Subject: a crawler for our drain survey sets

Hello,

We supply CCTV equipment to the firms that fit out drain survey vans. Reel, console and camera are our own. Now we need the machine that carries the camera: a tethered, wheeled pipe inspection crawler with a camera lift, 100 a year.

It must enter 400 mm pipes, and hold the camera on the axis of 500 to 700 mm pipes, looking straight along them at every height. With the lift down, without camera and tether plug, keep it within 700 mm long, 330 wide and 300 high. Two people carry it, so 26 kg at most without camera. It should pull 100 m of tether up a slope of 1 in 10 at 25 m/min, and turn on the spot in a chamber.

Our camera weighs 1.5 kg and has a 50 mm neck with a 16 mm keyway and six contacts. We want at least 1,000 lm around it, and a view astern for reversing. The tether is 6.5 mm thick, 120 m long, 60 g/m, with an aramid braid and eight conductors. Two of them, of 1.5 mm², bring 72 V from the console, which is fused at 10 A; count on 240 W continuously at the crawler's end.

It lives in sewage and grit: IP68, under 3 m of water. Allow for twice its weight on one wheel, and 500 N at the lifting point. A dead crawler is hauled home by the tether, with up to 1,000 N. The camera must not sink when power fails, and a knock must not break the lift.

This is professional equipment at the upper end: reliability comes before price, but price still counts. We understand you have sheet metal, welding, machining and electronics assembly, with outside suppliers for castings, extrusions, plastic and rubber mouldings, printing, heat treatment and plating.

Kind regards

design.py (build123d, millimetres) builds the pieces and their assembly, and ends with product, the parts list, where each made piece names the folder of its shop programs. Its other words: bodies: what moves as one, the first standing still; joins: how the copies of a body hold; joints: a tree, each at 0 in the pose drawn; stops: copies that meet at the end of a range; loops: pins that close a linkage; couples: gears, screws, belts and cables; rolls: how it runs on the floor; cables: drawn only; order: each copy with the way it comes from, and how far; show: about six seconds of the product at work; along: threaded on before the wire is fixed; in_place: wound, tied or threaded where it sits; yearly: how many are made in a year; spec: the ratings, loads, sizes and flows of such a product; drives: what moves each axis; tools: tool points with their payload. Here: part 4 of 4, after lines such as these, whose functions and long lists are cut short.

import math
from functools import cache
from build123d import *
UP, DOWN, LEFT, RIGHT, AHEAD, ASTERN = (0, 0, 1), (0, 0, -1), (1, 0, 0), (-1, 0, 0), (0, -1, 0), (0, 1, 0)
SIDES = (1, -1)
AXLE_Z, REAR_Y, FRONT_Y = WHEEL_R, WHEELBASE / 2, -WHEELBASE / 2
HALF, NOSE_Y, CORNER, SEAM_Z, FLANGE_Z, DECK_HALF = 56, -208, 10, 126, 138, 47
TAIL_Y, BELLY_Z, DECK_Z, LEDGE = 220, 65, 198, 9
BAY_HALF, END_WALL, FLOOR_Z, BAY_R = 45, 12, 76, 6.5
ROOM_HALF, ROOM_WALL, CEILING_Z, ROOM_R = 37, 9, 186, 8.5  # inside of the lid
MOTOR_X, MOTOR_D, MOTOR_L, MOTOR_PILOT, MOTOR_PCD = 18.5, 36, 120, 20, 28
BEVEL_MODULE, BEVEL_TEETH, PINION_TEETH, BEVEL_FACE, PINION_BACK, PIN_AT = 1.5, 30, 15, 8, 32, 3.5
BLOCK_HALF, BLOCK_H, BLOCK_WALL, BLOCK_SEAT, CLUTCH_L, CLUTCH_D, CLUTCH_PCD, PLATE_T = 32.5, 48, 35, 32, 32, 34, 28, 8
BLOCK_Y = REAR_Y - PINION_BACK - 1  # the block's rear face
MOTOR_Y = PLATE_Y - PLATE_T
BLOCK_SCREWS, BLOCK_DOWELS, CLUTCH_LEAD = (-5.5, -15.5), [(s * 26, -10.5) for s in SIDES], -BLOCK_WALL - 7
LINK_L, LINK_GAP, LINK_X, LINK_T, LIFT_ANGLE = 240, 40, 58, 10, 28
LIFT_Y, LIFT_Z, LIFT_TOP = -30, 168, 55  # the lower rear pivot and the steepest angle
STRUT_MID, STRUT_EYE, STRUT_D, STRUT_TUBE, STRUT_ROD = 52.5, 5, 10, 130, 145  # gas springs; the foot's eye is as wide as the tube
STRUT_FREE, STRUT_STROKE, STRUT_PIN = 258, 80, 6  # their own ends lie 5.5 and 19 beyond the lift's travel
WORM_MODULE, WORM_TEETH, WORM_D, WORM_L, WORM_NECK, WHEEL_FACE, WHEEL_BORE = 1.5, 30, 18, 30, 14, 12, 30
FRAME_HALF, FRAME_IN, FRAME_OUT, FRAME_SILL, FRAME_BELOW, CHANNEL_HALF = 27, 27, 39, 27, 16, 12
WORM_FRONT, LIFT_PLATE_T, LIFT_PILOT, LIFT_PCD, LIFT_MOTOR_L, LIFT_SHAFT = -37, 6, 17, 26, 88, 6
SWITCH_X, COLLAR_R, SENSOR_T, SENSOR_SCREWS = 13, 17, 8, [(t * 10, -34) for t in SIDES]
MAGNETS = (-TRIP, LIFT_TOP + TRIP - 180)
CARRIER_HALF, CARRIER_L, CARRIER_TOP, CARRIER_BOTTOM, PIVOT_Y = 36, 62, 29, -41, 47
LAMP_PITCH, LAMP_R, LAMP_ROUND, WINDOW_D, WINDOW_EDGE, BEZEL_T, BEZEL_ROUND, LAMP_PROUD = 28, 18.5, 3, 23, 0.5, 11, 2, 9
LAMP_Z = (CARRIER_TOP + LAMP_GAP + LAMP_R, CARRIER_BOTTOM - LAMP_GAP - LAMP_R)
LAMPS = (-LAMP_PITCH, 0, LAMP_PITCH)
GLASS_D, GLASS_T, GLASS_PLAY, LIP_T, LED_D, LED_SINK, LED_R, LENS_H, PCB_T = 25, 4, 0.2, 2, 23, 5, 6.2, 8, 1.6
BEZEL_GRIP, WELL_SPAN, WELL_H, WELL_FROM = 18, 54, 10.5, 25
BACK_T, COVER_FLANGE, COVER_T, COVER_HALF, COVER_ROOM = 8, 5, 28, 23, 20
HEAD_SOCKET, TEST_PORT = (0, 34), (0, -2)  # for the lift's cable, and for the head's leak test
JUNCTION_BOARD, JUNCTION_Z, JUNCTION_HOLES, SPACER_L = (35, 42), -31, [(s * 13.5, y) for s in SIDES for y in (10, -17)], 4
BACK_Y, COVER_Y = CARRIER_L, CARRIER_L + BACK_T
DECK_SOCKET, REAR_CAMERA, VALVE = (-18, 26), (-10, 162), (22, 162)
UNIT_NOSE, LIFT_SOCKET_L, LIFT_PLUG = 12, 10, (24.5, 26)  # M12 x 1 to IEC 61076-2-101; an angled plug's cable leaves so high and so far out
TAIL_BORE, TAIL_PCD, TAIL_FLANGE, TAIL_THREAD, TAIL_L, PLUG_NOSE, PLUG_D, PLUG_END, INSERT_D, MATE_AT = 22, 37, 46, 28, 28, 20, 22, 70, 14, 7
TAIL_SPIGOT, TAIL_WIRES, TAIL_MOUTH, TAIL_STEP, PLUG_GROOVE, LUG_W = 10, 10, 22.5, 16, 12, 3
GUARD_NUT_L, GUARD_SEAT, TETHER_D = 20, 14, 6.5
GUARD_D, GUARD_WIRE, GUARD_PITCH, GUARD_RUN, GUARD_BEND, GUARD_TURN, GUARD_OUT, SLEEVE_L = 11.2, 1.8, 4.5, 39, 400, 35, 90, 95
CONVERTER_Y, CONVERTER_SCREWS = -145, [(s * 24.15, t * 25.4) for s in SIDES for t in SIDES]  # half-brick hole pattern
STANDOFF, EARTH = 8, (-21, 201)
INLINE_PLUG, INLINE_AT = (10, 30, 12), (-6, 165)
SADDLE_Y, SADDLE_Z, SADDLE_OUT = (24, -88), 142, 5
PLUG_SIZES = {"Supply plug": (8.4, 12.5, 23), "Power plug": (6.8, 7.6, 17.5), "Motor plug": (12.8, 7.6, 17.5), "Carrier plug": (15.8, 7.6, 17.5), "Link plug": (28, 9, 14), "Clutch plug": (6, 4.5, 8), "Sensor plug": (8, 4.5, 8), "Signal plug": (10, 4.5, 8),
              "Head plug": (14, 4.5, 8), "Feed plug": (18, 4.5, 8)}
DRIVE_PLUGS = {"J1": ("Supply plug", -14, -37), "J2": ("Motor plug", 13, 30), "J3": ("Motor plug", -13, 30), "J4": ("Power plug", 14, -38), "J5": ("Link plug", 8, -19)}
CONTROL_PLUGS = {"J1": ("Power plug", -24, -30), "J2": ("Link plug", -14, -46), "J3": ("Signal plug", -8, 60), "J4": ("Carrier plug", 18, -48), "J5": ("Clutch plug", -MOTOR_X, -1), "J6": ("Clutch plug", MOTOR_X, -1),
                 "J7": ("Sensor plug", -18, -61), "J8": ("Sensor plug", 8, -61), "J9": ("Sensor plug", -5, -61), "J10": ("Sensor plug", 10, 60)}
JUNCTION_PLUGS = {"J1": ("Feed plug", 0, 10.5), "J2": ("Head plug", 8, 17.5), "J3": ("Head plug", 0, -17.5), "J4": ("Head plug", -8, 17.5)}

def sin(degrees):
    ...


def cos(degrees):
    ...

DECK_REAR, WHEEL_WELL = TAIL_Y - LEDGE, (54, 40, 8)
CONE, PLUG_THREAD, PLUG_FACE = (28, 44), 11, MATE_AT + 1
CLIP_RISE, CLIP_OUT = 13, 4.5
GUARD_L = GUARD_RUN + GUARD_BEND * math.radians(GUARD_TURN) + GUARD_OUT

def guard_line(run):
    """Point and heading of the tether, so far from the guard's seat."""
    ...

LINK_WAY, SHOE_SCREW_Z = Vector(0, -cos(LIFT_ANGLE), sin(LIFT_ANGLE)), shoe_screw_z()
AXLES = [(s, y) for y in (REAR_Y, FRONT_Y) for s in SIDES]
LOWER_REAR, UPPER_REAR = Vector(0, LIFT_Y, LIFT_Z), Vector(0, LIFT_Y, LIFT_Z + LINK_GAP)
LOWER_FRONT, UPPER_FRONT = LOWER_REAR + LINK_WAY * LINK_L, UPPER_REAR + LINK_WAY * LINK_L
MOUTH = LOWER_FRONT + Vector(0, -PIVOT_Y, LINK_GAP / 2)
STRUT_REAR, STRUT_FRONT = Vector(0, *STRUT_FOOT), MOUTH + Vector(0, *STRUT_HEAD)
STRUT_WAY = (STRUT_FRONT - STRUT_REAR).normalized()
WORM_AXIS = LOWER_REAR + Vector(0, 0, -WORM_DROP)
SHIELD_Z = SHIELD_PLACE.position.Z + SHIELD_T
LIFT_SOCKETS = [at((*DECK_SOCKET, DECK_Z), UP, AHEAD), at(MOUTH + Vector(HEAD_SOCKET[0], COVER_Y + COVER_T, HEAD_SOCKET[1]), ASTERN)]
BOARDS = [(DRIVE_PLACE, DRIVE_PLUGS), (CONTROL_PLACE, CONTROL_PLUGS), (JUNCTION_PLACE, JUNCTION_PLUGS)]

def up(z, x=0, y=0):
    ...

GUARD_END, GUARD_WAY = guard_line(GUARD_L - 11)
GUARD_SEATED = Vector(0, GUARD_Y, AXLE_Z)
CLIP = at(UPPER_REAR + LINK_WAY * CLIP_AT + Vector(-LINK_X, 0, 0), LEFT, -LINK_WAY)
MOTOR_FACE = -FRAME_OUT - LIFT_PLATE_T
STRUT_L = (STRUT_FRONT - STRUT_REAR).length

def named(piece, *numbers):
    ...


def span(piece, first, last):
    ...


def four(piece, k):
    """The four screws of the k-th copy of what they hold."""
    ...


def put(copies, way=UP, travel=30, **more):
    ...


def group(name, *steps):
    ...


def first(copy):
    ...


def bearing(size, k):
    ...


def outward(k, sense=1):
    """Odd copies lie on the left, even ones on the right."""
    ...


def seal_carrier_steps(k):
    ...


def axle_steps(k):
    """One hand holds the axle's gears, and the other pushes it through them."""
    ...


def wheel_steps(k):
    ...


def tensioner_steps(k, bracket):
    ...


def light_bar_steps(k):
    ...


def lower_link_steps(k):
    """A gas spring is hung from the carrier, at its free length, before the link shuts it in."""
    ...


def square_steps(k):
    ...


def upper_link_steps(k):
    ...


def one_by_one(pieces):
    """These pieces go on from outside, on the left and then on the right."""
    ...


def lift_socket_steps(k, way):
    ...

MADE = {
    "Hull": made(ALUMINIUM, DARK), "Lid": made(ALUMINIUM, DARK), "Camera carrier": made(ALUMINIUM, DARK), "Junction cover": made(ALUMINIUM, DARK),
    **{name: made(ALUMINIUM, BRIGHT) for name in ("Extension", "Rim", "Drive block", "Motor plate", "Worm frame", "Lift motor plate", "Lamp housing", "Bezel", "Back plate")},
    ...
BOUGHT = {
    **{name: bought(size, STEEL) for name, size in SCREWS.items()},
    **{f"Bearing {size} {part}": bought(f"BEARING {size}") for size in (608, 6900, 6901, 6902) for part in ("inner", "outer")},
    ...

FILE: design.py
DRIVE_HEADERS = ["Supply plug-1", "Power plug-1", "Motor plug-1", "Motor plug-2", "Link plug-1"]
CONTROL_HEADERS = ["Power plug-2", "Link plug-2", "Signal plug-1", "Carrier plug-1", *span("Clutch plug", 1, 2), *span("Sensor plug", 1, 4)]
JUNCTION_HEADERS = ["Feed plug-1", *span("Head plug", 1, 3)]
WHEELS = ("left rear wheel", "right rear wheel", "left front wheel", "right front wheel")
HANDS = list(zip((1, 2), SIDES, ("left", "right")))


def wheel_body(k):
    gears = named("Rear sprocket", k) + named("Bevel wheel", k) + named("Gear pin", 2 * k - 1, 2 * k) if k < 3 else named("Front sprocket", k - 2)
    each = ("Axle", "E-clip", "Bearing 6901 inner", "Bearing 6902 inner", "Extension", "Extension set screw", "Wheel washer", "Wheel bolt", "Rim", "Tyre")
    return [f"{piece}-{k}" for piece in each] + named("Axle key", k, k + 4) + four("Rim screw", k) + gears


def hinge(name, on, point, axis=LEFT, **more):
    return {"name": name, "type": "hinge", "on": on, "moves": name, "at": list(point), "axis": list(axis), **more}


def cable(d, colour, *points, body="hull"):
    return {"d": d, "finish": f"{colour} rubber", "through": [[p[2] if len(p) > 2 else body, list(p[0]), list(p[1])] for p in points]}


def plugged(plugs, ref, sense=-1):
    """Where a cable enters a board's plug; with sense 1, where it leaves."""
    kind, x, y = plugs[ref]
    place = next(place for place, listed in BOARDS if listed is plugs)
    return (place * up(PCB_T + PLUG_SIZES[kind][2], x, y)).position, place.z_axis.direction * sense, "carrier" if plugs is JUNCTION_PLUGS else "hull"


def in_carrier(x, y, z, way):
    return MOUTH + Vector(x, y, z), way, "carrier"


def lamp_leads(ref, z, *way):
    """A pair to each LED board of a light bar: from its plug, along a way of points (y, z, heading), through the back plate's slot and the housing's well."""
    plug = plugged(JUNCTION_PLUGS, ref, 1)[0] - MOUTH
    return [cable(1.5, "red", *[in_carrier(plug.X + x / 7, *point) for point in ((plug.Y, plug.Z, ASTERN), *way)], in_carrier(x / 7, COVER_Y + 2, z, AHEAD), in_carrier(x / 7, CARRIER_L - 4, z, AHEAD),
                  in_carrier(x, WELL_FROM - LAMP_PROUD + 4, z, AHEAD), in_carrier(x, LED_SINK - LAMP_PROUD, z, AHEAD)) for x in LAMPS]


def saddled(rise, way):
    """Through both saddles on the lid's wall, so far above their middle."""
    return [((SADDLE_OUT - ROOM_HALF, y + way[1] * run, SADDLE_Z + rise), way) for y in sorted(SADDLE_Y, reverse=way == AHEAD) for run in (-6, 6)]


def hairpin(x, y, z, r, way):
    """Half a turn upward that starts at a point, heading that way."""
    return [((x, y, z), way), ((x, y + way[1] * r, z + r), UP), ((x, y, z + 2 * r), (0, -way[1], 0))]


def coil(x, y, z, r, quarters, fall):
    """Quarter turns about an upright axis; they start on its right side, heading ahead."""
    return [((x - r * cos(90 * k), y - r * sin(90 * k), z - fall * k), (sin(90 * k), -cos(90 * k), -fall / r / 1.57)) for k in range(quarters + 1)]


def clutch_lead(side, ref):
    x, y = side * MOTOR_X, BLOCK_Y + CLUTCH_LEAD
    plug, way, _ = plugged(CONTROL_PLUGS, ref)
    return cable(2.5, "blue", ((x, y, AXLE_Z + CLUTCH_D / 2), UP), ((x, y, SHIELD_Z - 6), UP), ((x, y + 9, SHIELD_Z + 3), ASTERN), *hairpin(x, 172, SHIELD_Z + 3, 9, ASTERN), ((x, plug.Y + 10, SHIELD_Z + 21), AHEAD), (plug, way))


INSERT_Y, INLINE_Z = TAIL_Y - TAIL_SPIGOT, SHIELD_Z + INLINE_PLUG[2] / 2
MOTOR_TAIL, LIFT_TAIL, TERMINAL_Z = MOTOR_Y - MOTOR_L, LIFT_Y + MOTOR_FACE - LIFT_MOTOR_L, CEILING_Z - 18
CLIP_EYE, LINK_UP = (CLIP * up(CLIP_OUT, 0, CLIP_RISE)).position, LINK_WAY.cross(Vector(LEFT))
DECK_PLUG, HEAD_PLUG = ((place * up(*LIFT_PLUG)).position for place in LIFT_SOCKETS)
SLACK = [(UPPER_REAR + LINK_WAY * 108 + LINK_UP * 3 + Vector(-28, 0, 0), Vector(LEFT) - LINK_UP / 3, "right upper link"), (UPPER_REAR + LINK_WAY * 110 + LINK_UP * 2 + Vector(16, 0, 0), Vector(LEFT) + LINK_UP / 2, "right upper link"),
         (HEAD_PLUG + Vector(20, 15, -15), (0, -0.7, 0.7), "carrier")]  # a loop that lets the carrier rise
ROOF_Y = COVER_Y + COVER_ROOM - 1.5  # leads turn here, under the junction cover's roof
TETHER = [((0, TAIL_Y + PLUG_FACE + 2 * MATE_AT, AXLE_Z), ASTERN)] + [(GUARD_SEATED + guard_line(run)[0], guard_line(run)[1]) for run in (0, GUARD_RUN, 120, 200, GUARD_L - GUARD_OUT, GUARD_L + SLEEVE_L - 11)]
TRAIL = [((215, 760, 88), (0.65, 0.65, -0.3)), ((264, 815, 64), (0.7, 0.3, -0.6)), ((288, 808, 30), (0.1, -0.5, -0.8)), ((272, 772, 10), (-0.6, -0.8, -0.25)), ((228, 717, 4), (-0.85, -0.5, 0)), ((150, 708, 4), (-1, 0.1, 0)), ((-30, 865, 4), (-0.6, 0.8, 0)), ((-250, 1173, 4), (-0.58, 0.8, 0))]

product = {
    "name": "Sewer inspection crawler with camera lift",
    "yearly": 100,
    "pieces": {**{name: {"folder": name.lower().replace(" ", "_"), **piece} for name, piece in MADE.items()}, **BOUGHT},
    "bodies": {
        "hull": ["Hull-1"],
        **{name: wheel_body(k) for k, name in enumerate(WHEELS, 1)},
        # The clutches are drawn engaged: rotor, armature and motor shaft turn as one body
        **{f"{hand} pinion": [f"{piece}-{k}" for piece in ("Pinion shaft", "Bevel pinion", "Pinion pin", "Clutch rotor", "Drive gearmotor shaft", "Bearing 608 inner", "Bearing 6900 inner")] for k, s, hand in HANDS},
        "worm": ["Worm-1", "Worm pin-1", "Lift gearmotor shaft-1", *span("Bearing 7901 inner", 1, 2)],
        "lift": ["Cross shaft-1", "Cross key-1", "Worm wheel-1", "Slip hub-1", "Pressure ring-1", "Slip nut-1", "Angle sensor rotor-1", "Shaft spacer-1", *named("Bearing 6902 inner", 5, 6), *span("Bush", 5, 8),
                 *[copy for piece in ("Magnet", "Ring pin", "Disc spring", "Lower link", "Pivot cap", "Link screw") for copy in named(piece, 1, 2)]],
        "left upper link": ["Upper link-1", *named("Bush", 1, 3)],
        "right upper link": ["Upper link-2", *named("Bush", 2, 4), "Cable clip-1", "Clip screw-1"],
        "carrier": ["Camera carrier-1", "Back plate-1", "Camera contacts-1", "Junction cover-1", "Cover O-ring-1", "Test plug-1", *named("Pivot washer", 3, 4), *named("Pivot cap", 3, 4), *span("Bezel screw", 1, 8), *span("LED screw", 1, 12), *span("Back screw", 1, 12),
                    "Contacts O-ring-1", *span("Contacts screw", 1, 2), *span("Cover screw", 1, 4), *span("Back dowel", 1, 2), *span("Lamp dowel", 1, 4),
                    "Junction board-1", *JUNCTION_HEADERS, *span("Board spacer", 1, 4), *span("Junction screw", 1, 4), "Lift socket-2", "Lift socket O-ring-2", *span("Lift socket screw", 3, 4), "Lift plug-2",
                    *[copy for piece in ("Lamp housing", "Bezel", "Bezel gasket", "Lamp O-ring", "Camera lock screw", "Upper sleeve", "Lower sleeve", "Upper pivot screw", "Lower pivot screw", "Strut head sleeve", "Strut head screw") for copy in named(piece, 1, 2)],
                    *[copy for piece in ("LED board", "Lens", "Lens ring", "Window", "Window O-ring") for copy in span(piece, 1, 6)]],
        **{f"{hand} spring {part}": [f"Gas spring {part}-{k}"] for k, s, hand in HANDS for part in ("tube", "rod")},
    },
    # Set screws, wheel bolts, the slip nut, and the screws of rims, pivots, stops and chain shoes are fitted with thread locker; gears, chains and bushes are greased. The LED boards lie on heat paste.
    # Each bearing has one pressed ring, which is pressed by its own face; the other ring slides. The worm's two stand face to face, and each takes its thrust one way.
    "joins": [
        *[[f"Tyre-{k}", f"Rim-{k}", "overmould"] for k in range(1, 5)],
        *[[f"Bearing 6901 outer-{k}", "Hull-1", "press"] for k in range(1, 5)],
        *[[f"Bearing 7901 inner-{k}", "Worm-1", "press"] for k in (1, 2)], ["Worm pin-1", "Lift gearmotor shaft-1", "press"],
        *[[f"Bearing 6902 inner-{k}", f"Axle-{k}" if k < 5 else "Cross shaft-1", "press"] for k in range(1, 7)],
        *[[f"Bearing {size} inner-{k}", f"Pinion shaft-{k}", "press"] for size in (608, 6900) for k in (1, 2)],
        *[[f"Shaft seal-{k + more}", f"Seal carrier-{k}", "press"] for k in range(1, 7) for more in (0, 6)],
        *[[f"E-clip-{k}", f"Axle-{k}", "snap"] for k in range(1, 5)],
        *[[f"Pinion pin-{k}", f"Pinion shaft-{k}", "press"] for k in (1, 2)],
        *[[f"Dowel-{k}", "Hull-1" if k < 5 else "Lid-1", "press"] for k in range(1, 7)],
        *[[f"Plate dowel-{k}", "Drive block-1", "press"] for k in (1, 2)],
        *[[f"Gear pin-{k}", f"{gear}-{(k + 1) // 2}", "press"] for k in range(1, 5) for gear in ("Rear sprocket", "Bevel wheel")],
        *[[pin, "Slip hub-1", "press"] for pin in span("Ring pin", 1, 2)],
        *[[dowel, "Back plate-1", "press"] for dowel in span("Back dowel", 1, 2) + span("Lamp dowel", 1, 4)],
        *[[f"Bush-{k}", f"{'Upper' if k < 5 else 'Lower'} link-{2 - k % 2}", "press"] for k in range(1, 9)],
        *[[magnet, "Slip hub-1", "glue"] for magnet in ("Magnet-1", "Magnet-2", "Angle sensor rotor-1")],
        *[[saddle, "Lid-1", "glue"] for saddle in span("Wire saddle", 1, 2)], ["Inline plug-1", "Gear shield-1", "glue"], ["Plug key-1", "Plug body-1", "glue"],
        *[[f"Lens-{k}", f"LED board-{k}", "glue"] for k in range(1, 7)],
        # Only the header is soldered; its plug unlatches
        *[[plug, f"{name} board-1", "solder"] for name, plugs in (("Drive", DRIVE_HEADERS), ("Control", CONTROL_HEADERS), ("Junction", JUNCTION_HEADERS)) for plug in plugs],
        ["Gap pad-1", "Hull-1", "glue"], ["Desiccant-1", "Lid-1", "glue"], ["Socket insert-1", "Tail socket-1", "glue"], ["Plug insert-1", "Plug body-1", "glue"], ["Potting-1", "Plug body-1", "glue"], ["Guard spring-1", "Guard nut-1", "glue"], ["Guard sleeve-1", "Guard spring-1", "glue"],
    ],
    "joints": [
        *[hinge(name, "hull", (s * HALF, y, AXLE_Z)) for name, (s, y) in zip(WHEELS, AXLES)],
        *[hinge(f"{hand} pinion", "hull", (s * MOTOR_X, BLOCK_Y, AXLE_Z), ASTERN) for k, s, hand in HANDS],
        hinge("lift", "hull", LOWER_REAR, RIGHT, range=[-LIFT_ANGLE, LIFT_TOP - LIFT_ANGLE]),
        hinge("worm", "hull", WORM_AXIS, ASTERN),
        hinge("carrier", "lift", LOWER_FRONT, RIGHT),
        *[hinge(f"{hand} upper link", "hull", UPPER_REAR + Vector(s * LINK_X, 0, 0), RIGHT) for k, s, hand in HANDS],
        *[hinge(f"{hand} spring tube", "hull", STRUT_REAR + Vector(s * STRUT_MID, 0, 0), RIGHT) for k, s, hand in HANDS],
        *[{**hinge(f"{hand} spring rod", f"{hand} spring tube", STRUT_REAR + Vector(s * STRUT_MID, 0, 0) + STRUT_WAY * STRUT_TUBE, STRUT_WAY), "type": "slide", "range": [STRUT_FREE - STRUT_STROKE - STRUT_L, STRUT_FREE - STRUT_L]} for k, s, hand in HANDS],
    ],
    "stops": [{"joint": "lift", "at": angle - LIFT_ANGLE, "between": [f"{link}-{k}", f"Stop buffer-{k}"]} for link, angle in (("Lower link", 0), ("Upper link", LIFT_TOP)) for k in (1, 2)],
    "loops": [
        *[{"between": [f"{hand} upper link", "carrier"], "at": list(UPPER_FRONT + Vector(s * LINK_X, 0, 0)), "axis": list(LEFT)} for k, s, hand in HANDS],
        *[{"between": [f"{hand} spring rod", "carrier"], "at": list(STRUT_FRONT + Vector(s * STRUT_MID, 0, 0)), "axis": list(LEFT)} for k, s, hand in HANDS],
    ],
    "couples": [
        *[{"follows": f"{hand} pinion", "drive": f"{hand} rear wheel", "ratio": s * BEVEL_TEETH / PINION_TEETH, "between": [f"Bevel pinion-{k}", f"Bevel wheel-{k}"]} for k, s, hand in HANDS],
        *[{"follows": f"{hand} front wheel", "drive": f"{hand} rear wheel", "between": [f"Front sprocket-{k}", f"Rear sprocket-{k}"], "belt": f"Chain-{k}"} for k, s, hand in HANDS],
        {"follows": "worm", "drive": "lift", "ratio": WORM_TEETH, "between": ["Worm-1", "Worm wheel-1"]},
    ],
    # Wheels: 0.149 N m x 43 x 0.75 x 2 x 0.95; the controller reads the bridges' current and holds it to 6 A, the peak. A side's two wheels share this torque.
    # Lift: 0.021 N m x 100 x 0.7 x 30 x 0.4; its bridge limits itself to 0.8 A, the peak. The worm locks itself, and the gas springs give a further 10 N m.
    # Its wheel slips at 2 x 0.12 x 7.6 kN x 17.5 mm = 32 N m, with or without power: a knock from above lowers the lift, and one from ahead raises it, until the heels meet the buffers.
    # These take 3.7 J within 2.7 degrees, at 1.2 kN each; the gas springs are then still 2.9 from their ends. The worm's thrust at the slip, 1.4 kN, is 0.7 kN to a 7901, whose static rating is 1.7.
    "drives": [
        *[{"joint": f"{hand} rear wheel", "by": [f"Drive gearmotor-{k}", f"Drive gearmotor shaft-{k}"], "rated": 9, "peak": 15, "speed": 314} for k, s, hand in HANDS],
        {"joint": "lift", "by": ["Lift gearmotor-1", "Lift gearmotor shaft-1"], "rated": 17, "peak": 25, "speed": 9},
    ],
    "tools": [{"on": "Camera carrier-1", "at": list(MOUTH), "payload_kg": 1.5}],
    "rolls": {"along": list(AHEAD), "wheels": [[name, f"Tyre-{k}"] for k, name in enumerate(WHEELS, 1)]},
    # 72 V, isolated and fused at 10 A in the console: through its stop button and 120 m of tether, 1.5 mm2 each way, to the converter; 61 V arrive at 240 W, and 51 V at the peak of 7.4 A.
    # Opening the button drops every rail, and the clutches let go. The tether's screen earths the hull by a screw of its own.
    # 24 V, 14.5 A at the peak: from the converter to the drive board (plug 23 A, fuse 15 A) and the control board (fuse 3 A).
    # 12 V, 3 A, with a fuse each for lamps (2 A), camera (0.75 A) and rear camera (0.35 A); 5 V, 0.4 A, stepped down from 24 V, and from it 3.3 V, 0.2 A: made on the control board.
    # Wheel motors, 3.6 A rated and 6 A peak, and their encoders: bridges Q1 to Q8 on the drive board, by J2 and J3. Lift motor, 0.8 A peak: bridge U5, by J4.
    # The bridges freewheel through Schottky diodes, 1 W a side at the rated current, and are cooled by the hull's floor; a switch beside each stops the drives at 95 C.
    # Clutches, 0.25 A each: switches on the control board, by J5 and J6. Angle sensor J7, end switches J8 and J9, rear camera J10.
    # Lamps, 1.2 A at 12 V, their dimming, and the camera's supply, CAN and video: J4, the deck's socket, the plugged cable along the lift, the head's socket and J1 of the junction board.
    # There a step-down driver holds each light bar at 0.65 A, by J2 and J3, and J4 leads to the camera's contacts. CAN and video to the tether: J3 of the control board. Board to board: the 16-way link.
    # Every lead between hull and lid has a plug, and a loop that lets the lid rise 130; the loops lie on the gear shield, between the tensioner brackets and in the front shield.
    # Each lead or bundle of cores is drawn as one cable
    "cables": [
        cable(TETHER_D, "dark grey", *TETHER, *TRAIL),
        cable(4, "red", ((-2.2, INSERT_Y, AXLE_Z + 1), AHEAD), ((-4, 195, AXLE_Z + 16), UP), ((-5, 195, INLINE_Z - 15), UP), ((INLINE_AT[0], INLINE_AT[1] + INLINE_PLUG[1] / 2, INLINE_Z), AHEAD)),
        cable(4, "red", ((INLINE_AT[0], INLINE_AT[1] - INLINE_PLUG[1] / 2, INLINE_Z), AHEAD), *coil(0, 90, SHIELD_Z + 7.5, 13.5, 4, 1.25), *saddled(-4, AHEAD), ((-23, -120, 148), (0.2, -1, 0.6)), ((-20, CONVERTER_Y + 8, TERMINAL_Z), UP)),
        cable(3, "grey", ((2.5, INSERT_Y, AXLE_Z + 1), AHEAD), ((5, 197, AXLE_Z + 14), UP), ((7, 197, SHIELD_Z - 10), UP), ((8, 184, SHIELD_Z + 3), AHEAD), *hairpin(8, 120, SHIELD_Z + 2, 10, AHEAD), ((8, 159, SHIELD_Z + 22), ASTERN), plugged(CONTROL_PLUGS, "J3")),
        cable(2, "green", ((0, INSERT_Y, AXLE_Z - 3.5), AHEAD), ((1, EARTH[1], 88), DOWN), ((EARTH[0] + 11, EARTH[1], FLOOR_Z + 2.6), RIGHT)),
        cable(5, "red", ((20, CONVERTER_Y - 8, TERMINAL_Z), DOWN), ((23, -136, 151), ASTERN), *[(point, -Vector(way)) for point, way in hairpin(23, -108, 118, 16.5, ASTERN)[::-1]], ((23, -162, 123), AHEAD), ((4.5, -180.5, 125), RIGHT), ((-14, -162, 125.5), ASTERN), plugged(DRIVE_PLUGS, "J1")),
        cable(3, "red", ((20, CONVERTER_Y + 8, TERMINAL_Z), DOWN), ((8, -133, 157), (-1, 0.3, 0)), ((-18, -118, 155), (-0.8, 0.8, -0.25)), *saddled(4.5, ASTERN), ((-32, 64, 147), ASTERN), ((-16, 80, 148), LEFT), ((13, 80, 148), LEFT), plugged(CONTROL_PLUGS, "J1")),
        cable(4, "grey", plugged(DRIVE_PLUGS, "J5", 1), ((8, -112, 113), ASTERN), ((-7.5, -96, 113), RIGHT), ((-23, -112, 114), AHEAD), ((-24, -136, 116), AHEAD), ((-25, -150, 130), UP), ((-27, -136, 143), ASTERN), *saddled(0.5, ASTERN),
              ((-32, 58, 142.5), ASTERN), ((-17, 73, 144), LEFT), ((-1, 68, 147), (1, -0.4, 0.15)), plugged(CONTROL_PLUGS, "J2")),
        *[cable(3.5, "black", ((s * MOTOR_X, MOTOR_TAIL, AXLE_Z + 16), AHEAD), plugged(DRIVE_PLUGS, ref)) for s, ref in zip(SIDES, ("J2", "J3"))],
        cable(2.5, "black", ((-9, LIFT_TAIL, WORM_AXIS.Z + 8), AHEAD), *coil(1, -176, WORM_AXIS.Z + 7.5, 10, 10, 1.3), ((14, -156, 120.5), (0.1, 1, -0.4)), plugged(DRIVE_PLUGS, "J4")),
        *[clutch_lead(s, ref) for s, ref in zip(SIDES, ("J5", "J6"))],
        cable(2.5, "grey", ((FRAME_HALF + SENSOR_T / 2, LIFT_Y + 14, LIFT_Z - 22), ASTERN), ((31, 14, 152), ASTERN), ((21, 38, 156), ASTERN), plugged(CONTROL_PLUGS, "J7")),
        cable(2.5, "grey", ((SWITCH_X, LIFT_Y - FRAME_OUT - 6.5, LIFT_Z), AHEAD), ((-8, -94, 163), RIGHT), ((-32, -72, 152), ASTERN), ((-32, 26, 152), ASTERN), plugged(CONTROL_PLUGS, "J8")),
        cable(2.5, "grey", ((SWITCH_X, LIFT_Y + FRAME_OUT + 6.5, LIFT_Z), ASTERN), ((8, 38, 159), ASTERN), plugged(CONTROL_PLUGS, "J9")),
        cable(2.5, "yellow", ((REAR_CAMERA[0], DECK_REAR - 14, REAR_CAMERA[1] - 5), AHEAD), plugged(CONTROL_PLUGS, "J10")),
        cable(4, "black", plugged(CONTROL_PLUGS, "J4", 1), ((DECK_SOCKET[0], 44, 140), AHEAD), ((*DECK_SOCKET, 160), UP), ((*DECK_SOCKET, DECK_Z - LIFT_SOCKET_L), UP)),
        cable(6, "black", (DECK_PLUG, AHEAD), ((-20, -50, 222), (-0.6, -1, 0.2)), (CLIP_EYE - LINK_WAY * 6, LINK_WAY, "right upper link"), (CLIP_EYE + LINK_WAY * 6, LINK_WAY, "right upper link"), *SLACK, (HEAD_PLUG, RIGHT, "carrier")),
        # The head socket's flat lead has a turn to spare, so that the cover comes off far enough to unplug it
        cable(1.5, "grey", in_carrier(HEAD_SOCKET[0], COVER_Y + COVER_T - LIFT_SOCKET_L, HEAD_SOCKET[1], AHEAD), *[in_carrier(8 + 7.5 * sin(90 * k), COVER_Y + 9 + k, HEAD_SOCKET[1] - 7.5 + 7.5 * cos(90 * k), (cos(90 * k), 0, -sin(90 * k))) for k in range(6)],
              in_carrier(15.5, ROOF_Y, -14, DOWN), in_carrier(5, ROOF_Y, JUNCTION_Z + JUNCTION_PLUGS["J1"][2], RIGHT), plugged(JUNCTION_PLUGS, "J1")),
        cable(1.5, "yellow", in_carrier(0, COVER_Y + 2, 0, ASTERN), in_carrier(1, ROOF_Y - 7, -1, ASTERN), in_carrier(5.5, ROOF_Y, -8.5, (0.4, 0, -0.9)), plugged(JUNCTION_PLUGS, "J4")),
        *lamp_leads("J2", LAMP_Z[0], (ROOF_Y, -8.7, UP), (COVER_Y + 9, 20, UP), (COVER_Y + 9, 39, UP)), *lamp_leads("J3", LAMP_Z[1], (ROOF_Y, -53.5, DOWN), (ROOF_Y - 5, -58.5, AHEAD)),
    ],
    "order": [
        first("Hull-1"), put(span("Dowel", 1, 4)), put(span("Chain rail", 1, 2), UP, 60), put(span("Rail washer", 1, 4), UP, 60), put(span("Rail screw", 1, 4), UP, 60),
        *[put(bearing(6901, k), outward(k), 70) for k in range(1, 5)],
        *[group(f"pinion shaft {k}", first(f"Pinion shaft-{k}"), put(bearing(608, k), AHEAD), put(bearing(6900, k), ASTERN)) for k in (1, 2)],
        group("motors", first("Motor plate-1"), *[put([f"Drive gearmotor-{k}", f"Drive gearmotor shaft-{k}"], AHEAD) for k in (1, 2)], put(span("Motor screw", 1, 8), ASTERN)),
        group("drive", first("Drive block-1"), put(span("Plate dowel", 1, 2), AHEAD), *[put(f"@pinion shaft {k}", ASTERN, 60) for k in (1, 2)], *[put([f"Clutch field-{k}", f"Clutch rotor-{k}"], AHEAD, 40) for k in (1, 2)],
              put(span("Clutch washer", 1, 4), ASTERN), put(span("Clutch screw", 1, 4), ASTERN, 50), put(span("Bevel pinion", 1, 2), ASTERN), *[put(f"Pinion pin-{k}", outward(k)) for k in (1, 2)], put("@motors", AHEAD), put(span("Plate screw", 1, 4), AHEAD, 150)),
        put("@drive", UP, 60), put(span("Block washer", 1, 3)), put(span("Block screw", 1, 3), UP, 60),
        *[step for k in range(1, 5) for step in axle_steps(k)],
        *tensioner_steps(1, "Tensioner bracket-1"), *tensioner_steps(2, "Right tensioner bracket-1"),
        # Each chain is laid open round its sprockets and shut by its connecting link; then its shoe is set.
        {"put": span("Chain", 1, 2), "in_place": "threaded"},
        put([*span("Standoff", 1, 4), "Gap pad-1"], UP, 60), group("drive board", first("Drive board-1"), put(DRIVE_HEADERS)), put("@drive board", UP, 60), put(span("Board screw", 1, 4)),
        put("Front shield-1", UP, 40), put(span("Front shield screw", 1, 2)),
        group("tail socket", first("Tail socket-1"), put("Socket O-ring-1", AHEAD), put("Socket insert-1", ASTERN)), put("@tail socket", ASTERN), put(span("Tail screw", 1, 4), ASTERN),
        put("Earth washer-1", UP, 60), put("Earth terminal-1", UP, 60), put("Earth screw-1", UP, 60),
        put(span("Standoff", 11, 14)), put("Gear shield-1"), put(span("Shield screw", 1, 4) + ["Inline plug-1"]),
        group("worm", first("Worm-1"), put(bearing(7901, 1), AHEAD), put(bearing(7901, 2), ASTERN)),
        group("lift motor", {"put": ["Lift gearmotor-1", "Lift gearmotor shaft-1"]}, put("Worm pin-1", UP, 15), put("Lift motor plate-1", ASTERN), put(span("Lift motor screw", 1, 4), ASTERN)),
        group("worm drive", first("Worm frame-1"), put("@worm", AHEAD, 80), put("Worm shim-1", AHEAD), put("@lift motor", AHEAD), put(span("Lift plate screw", 1, 4), AHEAD, 110),
              put("End switch-1", ASTERN), put("End switch-2", AHEAD), put("Angle sensor-1", LEFT), put(span("Sensor screw", 1, 2), LEFT)),
        group("slip hub", first("Slip hub-1"), *[put(f"Magnet-{k}", (0, -cos(LIFT_ANGLE - a), sin(LIFT_ANGLE - a)), 10) for k, a in enumerate(MAGNETS, 1)], put("Angle sensor rotor-1", LEFT),
              put(span("Ring pin", 1, 2), RIGHT), *[put(copy, RIGHT, 40) for copy in ("Worm wheel-1", "Pressure ring-1", "Disc spring-1", "Disc spring-2", "Slip nut-1")]),
        group("cross shaft", first("Cross shaft-1"), put(bearing(6902, 5), LEFT, 40), put("Cross key-1", LINK_WAY, 10)),
        group("control board", first("Control board-1"), put(CONTROL_HEADERS, DOWN)),

        # The slip hub is held in the empty lid for its shaft; the worm comes up into mesh afterwards.
        group("lid", first("Lid-1"), put(span("Dowel", 5, 6), DOWN, 70), put(["Desiccant-1", "Converter-1", *span("Wire saddle", 1, 2)], DOWN, 70), put(span("Converter screw", 1, 4), DOWN),
              put("@slip hub", DOWN, 70), put("@cross shaft", LEFT, 130), put("Shaft spacer-1", RIGHT, 45), put(bearing(6902, 6), RIGHT, 40),
              *seal_carrier_steps(5), *seal_carrier_steps(6), put("@worm drive", DOWN, 70), put(span("Frame screw", 1, 4), DOWN, 70),
              group("rear camera", first("Rear camera-1"), put("Rear camera O-ring-1", AHEAD)), put("@rear camera", ASTERN), put(span("Rear camera screw", 1, 2), ASTERN),
              put("Fill valve-1", ASTERN), *lift_socket_steps(1, UP), put(span("Standoff", 5, 10), DOWN, 70), put("@control board", DOWN, 70), put(span("Board screw", 5, 10), DOWN)),
        put("Lid seal-1"), put("@lid", UP, 30), put(span("Lid screw", 1, 18), UP, 80),
        put(span("Cheek", 1, 2) + ["Lifting eye-1"]), put(span("Cheek screw", 1, 4) + span("Eye screw", 1, 2)),
        *light_bar_steps(1), *light_bar_steps(2),
        group("socket", first("Camera carrier-1"), put("Camera lock screw-1", LEFT), put("Camera lock screw-2", RIGHT)),
        group("contacts", first("Camera contacts-1"), put("Contacts O-ring-1", ASTERN)),
        group("cover", first("Junction cover-1"), put("Cover O-ring-1", AHEAD), *lift_socket_steps(2, ASTERN)),
        group("junction board", first("Junction board-1"), put(JUNCTION_HEADERS, ASTERN)),
        # Each unit brings its plug through the back plate; all are plugged into the junction board before the cover goes on. The head is tested for leaks before its test plug goes in.
        group("carrier", first("Back plate-1"), put([*span("Back dowel", 1, 2), *span("Lamp dowel", 1, 4), *span("Lamp O-ring", 1, 2)], AHEAD), put("@contacts", AHEAD), put(span("Contacts screw", 1, 2), AHEAD),
              *[step for k, unit in enumerate(("@socket", "@light bar 1", "@light bar 2"), 1) for step in (put(unit, AHEAD, 80), put(four("Back screw", k), ASTERN))],
              put(span("Board spacer", 1, 4), ASTERN), put("@junction board", ASTERN), put(span("Junction screw", 1, 4), ASTERN), put("@cover", ASTERN), put(span("Cover screw", 1, 4), ASTERN), put("Test plug-1", ASTERN)),
        # The cross shaft is first run to 60.5 degrees, past its end switch. The head goes on by its left link; with all four links on, the gas springs' feet meet their pilots at the free length.
        # The motor then lowers the lift against the springs, and the stops go on.
        group("head", first("@carrier"), *lower_link_steps(1)), put("@head", LEFT, 20), *square_steps(1), *lower_link_steps(2), *square_steps(2), *upper_link_steps(1), *upper_link_steps(2),
        *one_by_one(("Strut foot sleeve", "Strut foot screw")), *one_by_one(("Stop post", "Stop buffer", "Stop washer", "Stop screw")),
        put("Lift plug-1", UP, 15), put("Lift plug-2", ASTERN, 15), put("Cable clip-1", LEFT, 10), put("Clip screw-1", LEFT, 15),
        *[step for k in range(1, 5) for step in wheel_steps(k)],
        group("plug", first("Plug body-1"), put("Plug key-1", UP, 10), put("Plug O-ring-1", AHEAD), put("Plug insert-1", AHEAD), {"put": ["Potting-1"], "in_place": "poured"}, put("Tether grommet-1", ASTERN), put("Gland ring-1", ASTERN),
              put("Plug nut-1", ASTERN, 70), put("Guard nut-1", ASTERN), put("Guard spring-1", ASTERN), put("Guard sleeve-1", GUARD_WAY)),
        put("@plug", ASTERN),
    ],
    "show": [
        {"move": {"lift": -LIFT_ANGLE}, "seconds": 1.2}, {"light": True, "seconds": 0.3}, {"move": {"roll": 300}, "seconds": 2},
        {"move": {"lift": LIFT_TOP - LIFT_ANGLE}, "seconds": 1.8}, {"move": {"roll": 0, "lift": 0}, "seconds": 1.7},
    ],
    "spec": {
        "grams": 23500,
        "volts": 72, "watts": 240, "ip": 68,
        "loads": [{"on": "Lifting eye-1", "newtons": 500, "way": list(UP)}, {"on": "Plug body-1", "newtons": 1000, "way": list(ASTERN)}],  # twice its weight on the rope; recovery by the tether
    },
}
